We need a lift bellows assembly for our wafer process chamber: a hollow shaft that comes up through the chamber floor and raises the susceptor, with a bellows keeping the vacuum in. It hangs under the chamber. The floor has a 20 mm port and takes four 1/4 inch bolts on a 50.8 mm circle. The lift carriage below holds the assembly with two M3 screws, 40.6 mm apart on a diagonal of the bolt pattern, either side of a 22 mm opening. The carriage does the guiding, takes side load and twist, and has the end stops. It can push or pull 75 N. The susceptor's hub takes a 12.7 mm tube end cut to a half round, 10 mm long, with its flat parallel to the carriage screws. The hub's seat must go from 87 mm above the floor's underside at wafer transfer to 117 mm at process. Susceptor and wafer weigh about 3 kg.

A 6.35 mm thermocouple stem runs up the shaft. Service people must be able to change it from below with one spanner. Under the floor you have 55 x 55 mm, and 80 mm down at the lowest position. Keep it under 300 g. It sees 1e-6 mbar, NF3 and oxygen cleaning, 20 to 80 °C in use and bakeout at 150 °C. We want a helium leak below 1e-9 Pa m3/s and a million full strokes.

We'll make 400 a year. It's a premium part: a leak costs the customer far more than we'd save on the price. We're a small precision turning and vacuum welding shop, so there's no money for dedicated press or moulding tools, and a couple of people do all the welding and clean assembly by hand. The shaft has to reach the customer clean and unscratched.

The designer's answer:

**What the brief comes down to**

The hub's seat moves 30 mm. I design for 35 mm, which leaves about 2.5 mm at each end for setting the drive. Three cases size the parts:
- Vented, at the top: the drive lifts 30 N of susceptor and wafer and compresses the bellows.
- Under vacuum, at the bottom, with the susceptor off: the drive pulls against air thrust and a stretched bellows.
- A million cycles between those ends with 1 bar outside.

**Design decisions**

1. **An edge-welded bellows, because of the 80 mm depth.** A formed bellows works over perhaps a third of its length, so 35 mm of travel needs about 105 mm. Thin diaphragms welded in pairs nest when closed. This stack is 43 mm long when free, 17.5 closed and 52.5 open. It has 35 folds, so each moves 1 mm. At this size a fold allows 1.25 mm, and 28 folds would sit exactly on that limit.

2. **A 31.7 mm rim and a 16 mm bore.** Air pushes on the mean diameter: 0.1013 x π/4 x 23.85² = 45 N. The bolt heads would leave room for a 41 mm rim, but thrust would then be 65 N of the drive's 75 N, with the spring force still to add. The bore clears the 12.7 mm shaft by 1.65 mm all round. The 7.85 mm span between bore and rim keeps bending stress down.

3. **Hardened 17-4PH foil, 0.1 mm thick.** I estimate about ±345 MPa at the bore welds over a full stroke. Annealed 316L yields below that. 17-4PH is formed and welded before it is hardened, then aged to full strength. The diaphragms come from stock dies, so we buy no press tool.

4. **A square fixed flange with the bolts in its corners.** A round one would need more than 57.6 mm just to enclose the holes, and we have 55. The flange is 45.5 mm square, with corners clipped to a 59.5 mm circle. Both plates are 3 mm thick; 6 mm plates would add about 70 g and break the mass limit.

5. **One O-ring, squeezed by a fixed amount.** A 25.12 x 1.78 FKM ring fits between the 20 mm port and the bolts. Its groove is 1.35 mm deep, so the ring is squeezed 24% when metal meets metal, whatever the bolt torque. The groove's inner wall, 25.7 mm across, stretches the ring 2.3% and holds it while the flange is offered up from below.

6. **A 14.5 mm throat round the shaft.** The 0.9 mm radial gap lets the bellows be pumped and keeps the shaft from touching.

7. **Thin lips for the foil.** Foil 0.1 mm thick can't be fused to a solid collar, which draws off the heat. Each collar ends in a lip 0.3 mm thick with a relief groove behind it. The face inside the lip is sunk 0.6 mm, so the end diaphragm can flex.

8. **A moving flange that stays inside the fixed one's outline.** It is a 39.4 mm square set parallel to the fixed flange. The corners with the tapped M3 holes are clipped to 52 mm across. The other two are cut back to 33 mm, which leaves two chamber bolts open to a straight driver.

9. **The shaft joint sits on a neck, away from the thread.** A 14 mm boss reaches 8.8 mm into the bellows. The shaft's spigot enters it by 8 mm and is welded at the far end, on the vacuum side. The weld is then 8 mm from the coupling thread, and the crevice round the spigot opens to air instead of trapping gas.

10. **The stem coupling is sunk into the moving flange.** A standard tube fitting behind the flange, some 25 mm long, would reach about 90 mm down. Here the O-ring sits in the shaft's end, and an M12 x 1 nut drives a slit PEEK ferrule. Only 3.3 mm stands behind the flange. The ferrule's collar stops on the shaft, so the ring's room is fixed. Radial squeeze is 1 - 1.325/1.78 = 26%.

11. **The shaft is 152.5 mm long with a 6.6 mm bore.** That length puts the hub's seat between 84.6 and 119.6 mm. A 2 mm cross hole lets the gap round the stem be pumped from both ends. It stays inside the bellows even when closed.

12. **A long sleeve and a bush for the journey.** A mesh sleeve that stopped where the round does would leave the hub's 10 mm half round bare, so it is 116 mm long. Its lower end is stretched over a PEEK bush that sits in the throat. Without the bush, the shaft could strike steel 0.9 mm away; with it, 0.75 mm of plastic lies between them. One pull takes both off. The bush reaches 10 mm in, and a slotted foam tray, not in the model yet, is to let the flanges shift by 3 mm at most, so the 5.6 mm throat stays lined.

**How each piece is made**

Machined metal pieces are 316L, which stands the cleaning gas and welds cleanly. At 400 a year, bar work needs no special tooling.

- **Fixed flange:** seal face, groove and throat turned in one chucking, so the tool marks run along the seal. The outline is milled and the thin lip cut late, so no jaw bears on it.
- **Moving flange:** seat and port cut in one chucking; outline milled, holes tapped, collar and boss turned.
- **Shaft:** 12.7 mm ground bar, ends turned, gun drilled from a pilot bored with the gland.
- **Ferrule:** turned from PEEK rod and slit.
- **Transit bush:** turned from PEEK rod.
- **Gland nut:** turned from 14 mm hexagon bar and silver plated, because bare 316L threads gall.
- **Bellows:** stamped diaphragms, welded in pairs at the bore, then stacked and welded at the rim.
- **Bought:** two FKM O-rings, an LDPE mesh sleeve and, for the carton, a knife-cut foam tray.

**Order of assembly**

1. Weld the shaft into the moving flange and leak test. Hold the shaft and grind the flange's back square to it. Mill the tip's flat true to the carriage holes, then passivate.
2. Slide the bellows over the shaft and laser weld it to the moving flange's lip. A split chill ring on the collar centres the rim.
3. Align the fixed flange's holes in a fixture and weld the last seam.
4. Age the weldment in vacuum for 1 h at 482 °C. Helium test and clean.
5. Fit the flange O-ring, the stem O-ring, the ferrule and the nut, finger tight.
6. Slide the transit bush over the shaft and 10 mm into the throat. Pull the mesh sleeve over the shaft, stretch its end over the bush, and bag. Lay the bagged unit in its foam tray, with each flange in its slot.

**Check against the brief**

- Hub seat from 87 to 117 mm: met, 84.6 to 119.6.
- Drive force of 75 N: to be tested. It holds if the bellows is no stiffer than 1.3 N/mm. Push is 30 + 1.3 x 25.5 = 63 N, plus under 2 N for the moving parts' own weight; pull is 45.3 + 1.3 x 9.5 = 58 N. Measure the rate on the first unit.
- Room of 55 x 55 mm: met, 45.5 square.
- Depth of 80 mm: met, 68.2 at the lowest position.
- Mass under 300 g: met, about 250 g.
- Chamber, carriage and hub interfaces: met. Four 6.8 mm holes lie on a 50.8 mm circle, two M3 holes 40.6 mm apart on its diagonal, and the nut, 16.2 mm over its corners, clears the 22 mm opening. The 12.7 mm half round is 10 mm long, its flat parallel to the M3 holes.
- Stem changed from below with one spanner: met if the stem's plug allows it, which the buyer has still to tell us. It takes a 14 mm tubular box spanner, slipped over the stem and through the carriage's opening, so a plug on the stem must pass through the spanner or come off.
- 1e-6 mbar and leak rate: to be tested, each unit with helium. That test comes before the O-rings go in, so it proves only the welds. FKM lets helium through: work out both rings' share of the 1e-9 Pa m3/s, and change the seals if it's too much.
- A million strokes: to be tested on a rig. Diaphragm ripples and weld notches are not in my stress estimate, nor is the steady stress from 1 bar and from a stroke centred 8 mm short of the free length. Work that out first.
- 20 to 80 °C and bakeout at 150 °C: to be tested. FKM and PEEK survive it, but PEEK softens at about 143 °C, so check the stem's clamp after a bakeout; if it has slackened, the ferrule needs a material that stays hard at 150 °C.
- NF3 and oxygen: to be tested. O-rings are renewed whenever their joint is opened.
- No dedicated press or moulding tools: met.
- 400 a year with a couple of welders: to be tested. Each unit has 72 seams (35 at the bores, 34 at the rims, two at the lips, one at the shaft), or 28,800 a year.
- Shaft clean and unscratched on arrival: not shown yet. The sleeve passes the tip by 116 - 104.1 = 11.9 mm. If the flanges shift by the tray's 3 mm, the bush still reaches 10 - 3 = 7 mm into a throat 5.6 mm long. The tray's slots have still to be drawn to hold that 3 mm, and a packed unit drop tested. Bush and tray are two more parts to pay for.
- Cost: not costed.

**Weak spots I accept**

- Two chamber bolts lie behind the moving flange's long corners and must be turned from the side.
- The bolt holes leave 0.95 mm of metal at the clipped corners, and 0.55 mm where the edges are chamfered.
- The assembly has no stops or guide of its own, so a drive that overruns or twists will damage the bellows.
- A dented or leaking bellows means changing the whole assembly.

design.py (build123d, millimetres) builds the pieces and their assembly, and ends with product, the parts list, where each made piece names the folder of its shop programs. Its other words: bodies: what moves as one, the first standing still; joins: how the copies of a body hold; joints: a tree, each at 0 in the pose drawn; loose: taken away before the rest moves; flexible: thin and springy; springs: their two ends; order: each copy with the way it comes from, and how far; show: about six seconds of the product at work; stands: false if it is held, hung or bolted down; mounted: what a wall, door or bench holds; hosted: borne by the machine named in part_of; part_of: the larger machine; carries: the load of its use; yearly: how many are made in a year; spec: the ratings, loads, sizes and flows of such a product.

FILE: design.py
"""Susceptor lift bellows assembly with a hollow shaft. Each piece is built along its own z axis."""

from math import pi, radians, tan

from build123d import *


EDGE = 0.2  # edge break
CHAMFER = 0.3  # lead-in

# Edge-welded bellows, at its free length; sized for a million full strokes, each of +-345 MPa at the bore welds
BELLOWS_D = 31.7
BELLOWS_BORE = 16  # a wide span keeps the stress low
BELLOWS_L = 43
FOLDS = 35
PLY = 0.1
STROKE = 35  # 1 a fold, of the 1.25 that this size allows
CLOSED_L = 17.5  # at the top of the stroke, clear of the solid length
OPEN_L = CLOSED_L + STROKE
LIFT, DROP = BELLOWS_L - CLOSED_L, OPEN_L - BELLOWS_L

# Both flanges: a plate, and a collar that ends in a weld lip
PLATE_T = 3
COLLAR_L = 3.2
ROOT_R = 0.4
LIP_T = 0.3
LIP_BORE, RECESS = 29.7, 0.6  # inside the lip the face is sunk clear of the end diaphragm
RELIEF_W = 0.6
RELIEF_D = 30.1
FLANGE_L = PLATE_T + COLLAR_L

# Fixed flange, to the chamber's own pattern
FIXED_SIDE = 45.5
FIXED_D = 59.5
THROAT_D = 14.5  # the bellows is pumped through the gap round the shaft
BOLT_CIRCLE = 50.8
BOLTS, BOLT_START = 4, 45
BOLT_HOLE_D = 6.8  # clears a 1/4 inch bolt
SEAL_BORE, SEAL_CORD = 25.12, 1.78  # O-ring AS568-022
GROOVE_BORE, GROOVE_D = 25.7, 30.5  # the ring is stretched 2.3% onto the inner wall
GROOVE_DEPTH = 1.35  # 24% squeeze when metal meets metal
GROOVE_R, GROOVE_EDGE = 0.2, 0.1

# Moving flange, to the lift carriage's own pattern
MOVING_SIDE = 39.4
MOVING_D = 52
MOVING_W = 33
SCREW_SPAN = 40.6
SCREW_D = 3  # tapped M3: the screws come from the carriage's side
SEAT_D, SEAT_L = 11, 8  # takes the shaft's spigot
PORT_D, PORT_PITCH, PORT_L = 12, 1, 7  # tapped M12 x 1 from the back, down to the shaft's end
BOSS_D, BOSS_L = 14, SEAT_L + PORT_L - FLANGE_L  # thin neck that takes the shaft weld
BOSS_FOOT = 1

# Shaft
SHAFT_D = 12.7
SHAFT_BORE = 6.6  # takes the stem
SHAFT_L = 152.5
TIP_L = 10  # cut away to the axis: carries and keys the susceptor's hub
SPIGOT_D = SEAT_D - 0.04
VENT_D, VENT_AT = 2, SHAFT_L - SEAT_L - 6  # the gap round the stem is pumped from both ends

# Quick coupling, sunk in the moving flange: the nut drives a slit ferrule, which shuts the gland and clamps the stem
STEM_D = 6.35  # the machine's 1/4 inch thermocouple stem
STEM_SEAL_BORE, STEM_SEAL_CORD = 6.07, 1.78  # O-ring AS568-010
GLAND_D, GLAND_L = 9, 3.3
FERRULE_BORE, SLIT_W = STEM_D + 0.05, 0.8
NOSE_D, NOSE_L = GLAND_D - 0.1, 1
STOP_D, STOP_L = 10.6, 1  # the ferrule's collar, which bears on the shaft's end
CONE_D, CONE_L, CONE_ANGLE = 9.4, 2.5, 20  # too steep to lock itself
TAPER = 2 * tan(radians(CONE_ANGLE))
SOCKET_D = 8.8  # mouth of the nut's cone
SOCKET_L = (SOCKET_D - SHAFT_BORE) / TAPER
SHANK_L, THREAD_LEAD = 6, 0.7
NECK_D, NECK_L = PORT_D - 2 * THREAD_LEAD, 2 * PORT_PITCH  # thread relief
HEAD_AF, HEAD_L, CROWN_ANGLE = 14, 2.5, 30  # stays 0.8 off the flange, in an opening of the carriage
NUT_L = SHANK_L + HEAD_L

# Protective net
SLEEVE_D = 15.4
MESHES, ROWS = 20, 16  # round and along, past the shaft's tip
ROW_PITCH = 7.25
MESH_L, MESH_W = 9.5, 1.3
SLEEVE_L = ROWS * ROW_PITCH

# Transit bush: keeps the shaft off the throat until it is pulled off with the net
BUSH_BORE, BUSH_D = SHAFT_D + 0.1, THROAT_D - 0.2
BUSH_IN, BUSH_OUT = 10, 10  # beyond the fixed flange's face, and under the net's end

MOVING_AT = FLANGE_L + BELLOWS_L
END_AT = MOVING_AT + FLANGE_L
GLAND_AT = END_AT - PORT_L
NUT_AT = GLAND_AT + STOP_L + (CONE_D - SOCKET_D) / TAPER
TIP_AT = GLAND_AT - SHAFT_L
AXIS_H = FIXED_SIDE / 2
PULL_OFF = 120  # takes the net and its bush clear of the tip

UP = (Align.CENTER, Align.CENTER, Align.MIN)
DOWN = (Align.CENTER, Align.CENTER, Align.MAX)


def rims(part, d):
    """The circular edges of that diameter, from the lowest up."""
    return part.edges().filter_by(GeomType.CIRCLE).filter_by(lambda e: abs(2 * e.radius - d) < 0.01).sort_by(Axis.Z)


def flange(outline):
    """The raised weld lip on z = 0, its relief groove, the collar, and a plate of that outline."""
    with BuildPart() as body:
        with BuildSketch(Plane.XY.offset(COLLAR_L)):
            add(outline)
        extrude(amount=PLATE_T)
        chamfer(body.faces().filter_by(Axis.Z).edges(), EDGE)
        Cylinder(BELLOWS_D / 2, COLLAR_L, align=UP)
        fillet(rims(body, BELLOWS_D)[-1], ROOT_R)
        with BuildSketch(Plane.XY.offset(LIP_T)):
            Circle(BELLOWS_D / 2)
            Circle(RELIEF_D / 2, mode=Mode.SUBTRACT)
        extrude(amount=RELIEF_W, mode=Mode.SUBTRACT)
        Cone(LIP_BORE / 2, LIP_BORE / 2 - RECESS, RECESS, align=UP, mode=Mode.SUBTRACT)
    return body.part


def make_fixed_flange():
    with BuildSketch() as outline:
        Circle(FIXED_D / 2)
        Rectangle(FIXED_SIDE, FIXED_SIDE, mode=Mode.INTERSECT)
    with BuildPart() as fixed:
        add(flange(outline.sketch))
        Hole(THROAT_D / 2)
        with PolarLocations(BOLT_CIRCLE / 2, BOLTS, BOLT_START):
            Hole(BOLT_HOLE_D / 2)
        chamfer(rims(fixed, THROAT_D) + rims(fixed, BOLT_HOLE_D), EDGE)
        with BuildSketch(Plane.XY.offset(FLANGE_L)):
            Circle(GROOVE_D / 2)
            Circle(GROOVE_BORE / 2, mode=Mode.SUBTRACT)
        extrude(amount=-GROOVE_DEPTH, mode=Mode.SUBTRACT)
        fillet([rims(fixed, d)[0] for d in (GROOVE_BORE, GROOVE_D)], GROOVE_R)
        chamfer([rims(fixed, d)[-1] for d in (GROOVE_BORE, GROOVE_D)], GROOVE_EDGE)
    return fixed.part


def make_moving_flange():
    with BuildSketch() as outline:
        Circle(MOVING_D / 2)
        Rectangle(MOVING_SIDE, MOVING_SIDE, rotation=45, mode=Mode.INTERSECT)
        Rectangle(2 * MOVING_D, MOVING_W, mode=Mode.INTERSECT)
    with BuildPart() as moving:
        add(flange(outline.sketch))
        with Locations((0, 0, RECESS)):
            Cylinder(BOSS_D / 2, BOSS_L + RECESS, align=DOWN)
        chamfer(rims(moving, BOSS_D)[-1], BOSS_FOOT)
        with Locations((0, 0, FLANGE_L)):
            CounterBoreHole(SEAT_D / 2, PORT_D / 2, PORT_L)
        with PolarLocations(SCREW_SPAN / 2, 2):
            Hole(SCREW_D / 2)
        chamfer([rims(moving, SEAT_D)[0], rims(moving, PORT_D)[-1], *rims(moving, SCREW_D)], EDGE)
    return moving.part


def make_shaft():
    with BuildPart() as shaft:
        Cylinder(SHAFT_D / 2, SHAFT_L - SEAT_L, align=UP)
        with Locations((0, 0, SHAFT_L)):
            Cylinder(SPIGOT_D / 2, SEAT_L, align=DOWN)
            CounterBoreHole(SHAFT_BORE / 2, GLAND_D / 2, GLAND_L)
        chamfer([rims(shaft, SHAFT_D)[0], rims(shaft, SHAFT_BORE)[0], rims(shaft, GLAND_D)[-1]], CHAMFER)
        chamfer(rims(shaft, SPIGOT_D)[-1], EDGE)
        with Locations(Location((0, 0, VENT_AT), (90, 0, 0))):
            Hole(VENT_D / 2)
        Box(2 * SHAFT_D, SHAFT_D, TIP_L, align=(Align.CENTER, Align.MIN, Align.MIN), mode=Mode.SUBTRACT)
    return shaft.part


def make_ferrule():
    with BuildPart() as ferrule:
        Cylinder(NOSE_D / 2, NOSE_L, align=DOWN)
        Cylinder(STOP_D / 2, STOP_L, align=UP)
        with Locations((0, 0, STOP_L)):
            Cone(CONE_D / 2, (CONE_D - TAPER * CONE_L) / 2, CONE_L, align=UP)
        Hole(FERRULE_BORE / 2)
        Box(STOP_D, SLIT_W, STOP_D, align=(Align.MIN, Align.CENTER, Align.CENTER), mode=Mode.SUBTRACT)
    return ferrule.part


def make_gland_nut():
    with BuildPart() as nut:
        with BuildSketch(Plane.XY.offset(SHANK_L)):
            RegularPolygon(HEAD_AF / 2, 6, major_radius=False)
        extrude(amount=HEAD_L)
        with Locations((0, 0, SHANK_L)):
            Cone(HEAD_AF / 2 + HEAD_L / tan(radians(CROWN_ANGLE)), HEAD_AF / 2, HEAD_L, align=UP, mode=Mode.INTERSECT)
            Cylinder(NECK_D / 2, NECK_L, align=DOWN)
        Cylinder(PORT_D / 2, SHANK_L - NECK_L, align=UP)
        Hole(SHAFT_BORE / 2)
        Cone(SOCKET_D / 2, SHAFT_BORE / 2, SOCKET_L, align=UP, mode=Mode.SUBTRACT)
        chamfer(rims(nut, PORT_D)[0], THREAD_LEAD)
        chamfer(rims(nut, SHAFT_BORE)[-1], CHAMFER)
    return nut.part


def make_bellows():
    # Pairs of rippled diaphragms from stock dies, welded in turn at bore and rim; drawn as the stack's envelope
    with BuildPart() as bellows:
        Cylinder(BELLOWS_D / 2, BELLOWS_L, align=UP)
        Hole(BELLOWS_BORE / 2)
    return bellows.part


def o_ring(bore, cord):
    with BuildPart() as ring:
        Torus((bore + cord) / 2, cord / 2)
    return ring.part


def make_flange_o_ring():
    return o_ring(SEAL_BORE, SEAL_CORD)


def make_stem_o_ring():
    return o_ring(STEM_SEAL_BORE, STEM_SEAL_CORD)


def make_transit_bush():
    with BuildPart() as bush:
        Cylinder(BUSH_D / 2, BUSH_IN + BUSH_OUT, align=UP)
        Hole(BUSH_BORE / 2)
        chamfer(bush.faces().filter_by(Axis.Z).edges(), EDGE)
    return bush.part


def make_mesh_sleeve():
    # Crossed strands leave staggered rows of diamonds; both layers are drawn as one wall
    with BuildPart() as diamond:
        with BuildSketch(Plane.YZ.offset(SHAFT_D / 2)):
            Polygon((MESH_W / 2, 0), (0, MESH_L / 2), (-MESH_W / 2, 0), (0, -MESH_L / 2))
        extrude(amount=SLEEVE_D - SHAFT_D, both=True)
    with BuildPart() as sleeve:
        Cylinder(SLEEVE_D / 2, SLEEVE_L, align=UP)
        with Locations((0, 0, SLEEVE_L)):  # this end is stretched over the transit bush
            Cylinder((SLEEVE_D + BUSH_D - SHAFT_D) / 2, BUSH_OUT, align=DOWN)
            CounterBoreHole(SHAFT_D / 2, BUSH_D / 2, BUSH_OUT)
        with Locations([Location((0, 0, row * ROW_PITCH), row * 180 / MESHES) for row in range(ROWS + 1)]):
            with PolarLocations(0, MESHES):
                add(diamond.part, mode=Mode.SUBTRACT)
    return sleeve.part


if __name__ == "__main__":
    lying = Plane.YZ.shift_origin((0, 0, AXIS_H)).location
    assembly = Compound(children=[
        lying * Location((0, 0, FLANGE_L), (180, 0, 0)) * make_fixed_flange(),  # Fixed flange-1
        lying * Location((0, 0, FLANGE_L)) * make_bellows(),  # Bellows-1
        lying * Location((0, 0, MOVING_AT), BOLT_START) * make_moving_flange(),  # Moving flange-1
        lying * Location((0, 0, TIP_AT), BOLT_START) * make_shaft(),  # Shaft-1
        lying * Location((0, 0, GROOVE_DEPTH - SEAL_CORD / 2)) * make_flange_o_ring(),  # Flange O-ring-1
        lying * Location((0, 0, GLAND_AT - GLAND_L + STEM_SEAL_CORD / 2)) * make_stem_o_ring(),  # Stem O-ring-1
        lying * Location((0, 0, GLAND_AT)) * make_ferrule(),  # Ferrule-1
        lying * Location((0, 0, NUT_AT)) * make_gland_nut(),  # Gland nut-1
        lying * Location((0, 0, -SLEEVE_L)) * make_mesh_sleeve(),  # Mesh sleeve-1
        lying * Location((0, 0, -BUSH_OUT)) * make_transit_bush(),  # Transit bush-1
    ])

STEEL = "stainless steel 316L"
FOIL = "stainless steel 17-4PH"
PLASTIC = "PEEK"
PAYLOAD = 30
RATE = 1.3  # newtons a millimetre of the bellows at most
THRUST = 0.1013 * pi * ((BELLOWS_D + BELLOWS_BORE) / 4) ** 2  # newtons with which the air pushes the ram in
METAL = ["Fixed flange-1", "Bellows-1", "Moving flange-1", "Shaft-1"]
product = {
    "name": "Susceptor lift bellows assembly",
    "yearly": 400,
    "part_of": "wafer process chamber with its susceptor lift drive",
    "stands": False,
    "mounted": ["Fixed flange-1"],
    "pieces": {
        "Fixed flange": {"folder": "fixed_flange", "material": STEEL, "finish": "stainless steel"},
        "Moving flange": {"folder": "moving_flange", "material": STEEL, "finish": "stainless steel", "threads": [
            {"male": False, "d": PORT_D, "pitch": PORT_PITCH, "from": [0, 0, FLANGE_L], "to": [0, 0, FLANGE_L - PORT_L]}]},
        "Shaft": {"folder": "shaft", "material": STEEL, "finish": "stainless steel"},
        "Bellows": {"folder": "bellows", "material": FOIL, "finish": "dark bronze"},
        "Ferrule": {"folder": "ferrule", "material": PLASTIC, "finish": "#b9a88f plastic"},
        "Gland nut": {"folder": "gland_nut", "material": STEEL, "finish": "silver", "threads": [
            {"male": True, "d": PORT_D, "pitch": PORT_PITCH, "from": [0, 0, 0], "to": [0, 0, SHANK_L - NECK_L]}]},
        "Flange O-ring": {"bought": f"ORING {SEAL_BORE}x{SEAL_CORD}", "material": "rubber FKM", "finish": "black rubber"},
        "Stem O-ring": {"bought": f"ORING {STEM_SEAL_BORE}x{STEM_SEAL_CORD}", "material": "rubber FKM", "finish": "black rubber"},
        "Mesh sleeve": {"bought": "protective mesh sleeve for 12 to 25 mm shafts", "material": "LDPE",
                        "finish": "#0a4fb4 plastic", "grams": 4, "flexible": True},
        "Transit bush": {"folder": "transit_bush", "material": PLASTIC, "finish": "#b9a88f plastic"},
    },
    "bodies": {
        "frame": ["Fixed flange-1", "Flange O-ring-1", "Bellows-1"],  # only one end of the bellows stands still
        "ram": ["Moving flange-1", "Shaft-1", "Stem O-ring-1", "Ferrule-1", "Gland nut-1"],
        "net": ["Mesh sleeve-1", "Transit bush-1"],
    },
    "joins": [
        # TIG without filler, on the vacuum side; then the back is trued, the tip milled and the ram passivated
        ["Shaft-1", "Moving flange-1", "weld"],
        # Laser edge weld on the lip; a split chill ring, clamped on the collar, centres the end diaphragm's rim
        ["Bellows-1", "Fixed flange-1", "weld"],
        ["Flange O-ring-1", "Fixed flange-1", "press"],  # stretched by hand onto the groove's inner wall
        ["Mesh sleeve-1", "Transit bush-1", "press"],  # stretched over the bush; a pull tightens the mesh on it
    ],
    "joints": [
        # The guide, the stops and the screw that holds each height belong to the lift drive
        {"name": "lift", "type": "slide", "on": "frame", "moves": "ram", "at": [END_AT, 0, AXIS_H], "axis": [-1, 0, 0],
         "range": [-DROP, LIFT], "hosted": True},
        # The net grips by its own stretch and brings the bush; once pulled off they are thrown away and don't ride with the shaft
        {"name": "unwrap", "type": "slide", "on": "ram", "moves": "net", "at": [0, 0, AXIS_H], "axis": [-1, 0, 0],
         "range": [0, PULL_OFF], "loose": True},
    ],
    # The bellows' seat on the ram is a second such vacuum-tight weld, to the moving flange's lip
    "springs": [{"copy": "Bellows-1", "from": ["frame", [FLANGE_L, 0, AXIS_H]], "to": ["ram", [MOVING_AT, 0, AXIS_H]]}],
    "carries": [{"on": ["Shaft-1"], "newtons": PAYLOAD, "way": [1, 0, 0]}],  # along the shaft, which stands upright in service
    "order": [
        {"put": ["Moving flange-1"]},
        {"put": ["Shaft-1"], "from": [-1, 0, 0], "travel": 2 * SEAT_L},
        {"put": ["Bellows-1"], "from": [-1, 0, 0], "travel": SHAFT_L},
        {"put": ["Fixed flange-1"], "from": [-1, 0, 0], "travel": SHAFT_L},
        {"put": ["Flange O-ring-1"], "from": [-1, 0, 0], "travel": PULL_OFF},
        {"put": ["Stem O-ring-1"], "from": [1, 0, 0], "travel": 2 * PORT_L},
        {"put": ["Ferrule-1"], "from": [1, 0, 0], "travel": 2 * PORT_L},
        {"put": ["Gland nut-1"], "from": [1, 0, 0], "travel": 2 * PORT_L},
        {"put": ["Transit bush-1"], "from": [-1, 0, 0], "travel": PULL_OFF},
        {"put": ["Mesh sleeve-1"], "from": [-1, 0, 0], "travel": PULL_OFF},
    ],
    "show": [
        {"move": {"unwrap": PULL_OFF}, "seconds": 1.5},
        {"move": {"lift": LIFT}, "seconds": 1.5},
        {"move": {"lift": -DROP}, "seconds": 2},
        {"move": {"lift": 0}, "seconds": 1},
    ],
    "spec": {
        "size": [round(NUT_AT + NUT_L + SLEEVE_L, 1), FIXED_SIDE, FIXED_SIDE],  # with the net on, which passes the tip
        "grams": 250,
        "mates": [
            ["Fixed flange-1", f"PCD {BOLT_CIRCLE}", [0, 0, AXIS_H], [-1, 0, 0]],
            ["Moving flange-1", f"holes {SCREW_SPAN}", [END_AT, 0, AXIS_H], [1, 0, 0]],
            # A tube end cut to a half round for the susceptor's hub
            ["Shaft-1", f"tube {SHAFT_D}", [TIP_AT, 0, AXIS_H], [-1, 0, 0]],
            ["Gland nut-1", f"quick coupling {STEM_D}", [NUT_AT + NUT_L, 0, AXIS_H], [1, 0, 0]],
        ],
        # The lift drive's motor pushes payload and bellows up when vented, and pulls down against the thrust under vacuum
        "work": [{"drive": "lift", "by": "motor", "out": "lift", "travel": STROKE,
                  "newtons": round(max(PAYLOAD + RATE * LIFT, THRUST + RATE * DROP))}],
        # Vacuum inside, room air outside; the bore is open until the machine's thermocouple stem is in it
        "loads": [{"in": "Bellows-1", "bar": -1}],
        "vacuum": METAL,
        "wetted": METAL + ["Flange O-ring-1", "Stem O-ring-1"],
        "meets": ["NF3", "O2"],
        "mbar": 1e-6,
        "bar": 1,
        "bake_c": 150,
        "range_c": [20, 80],
    },
}
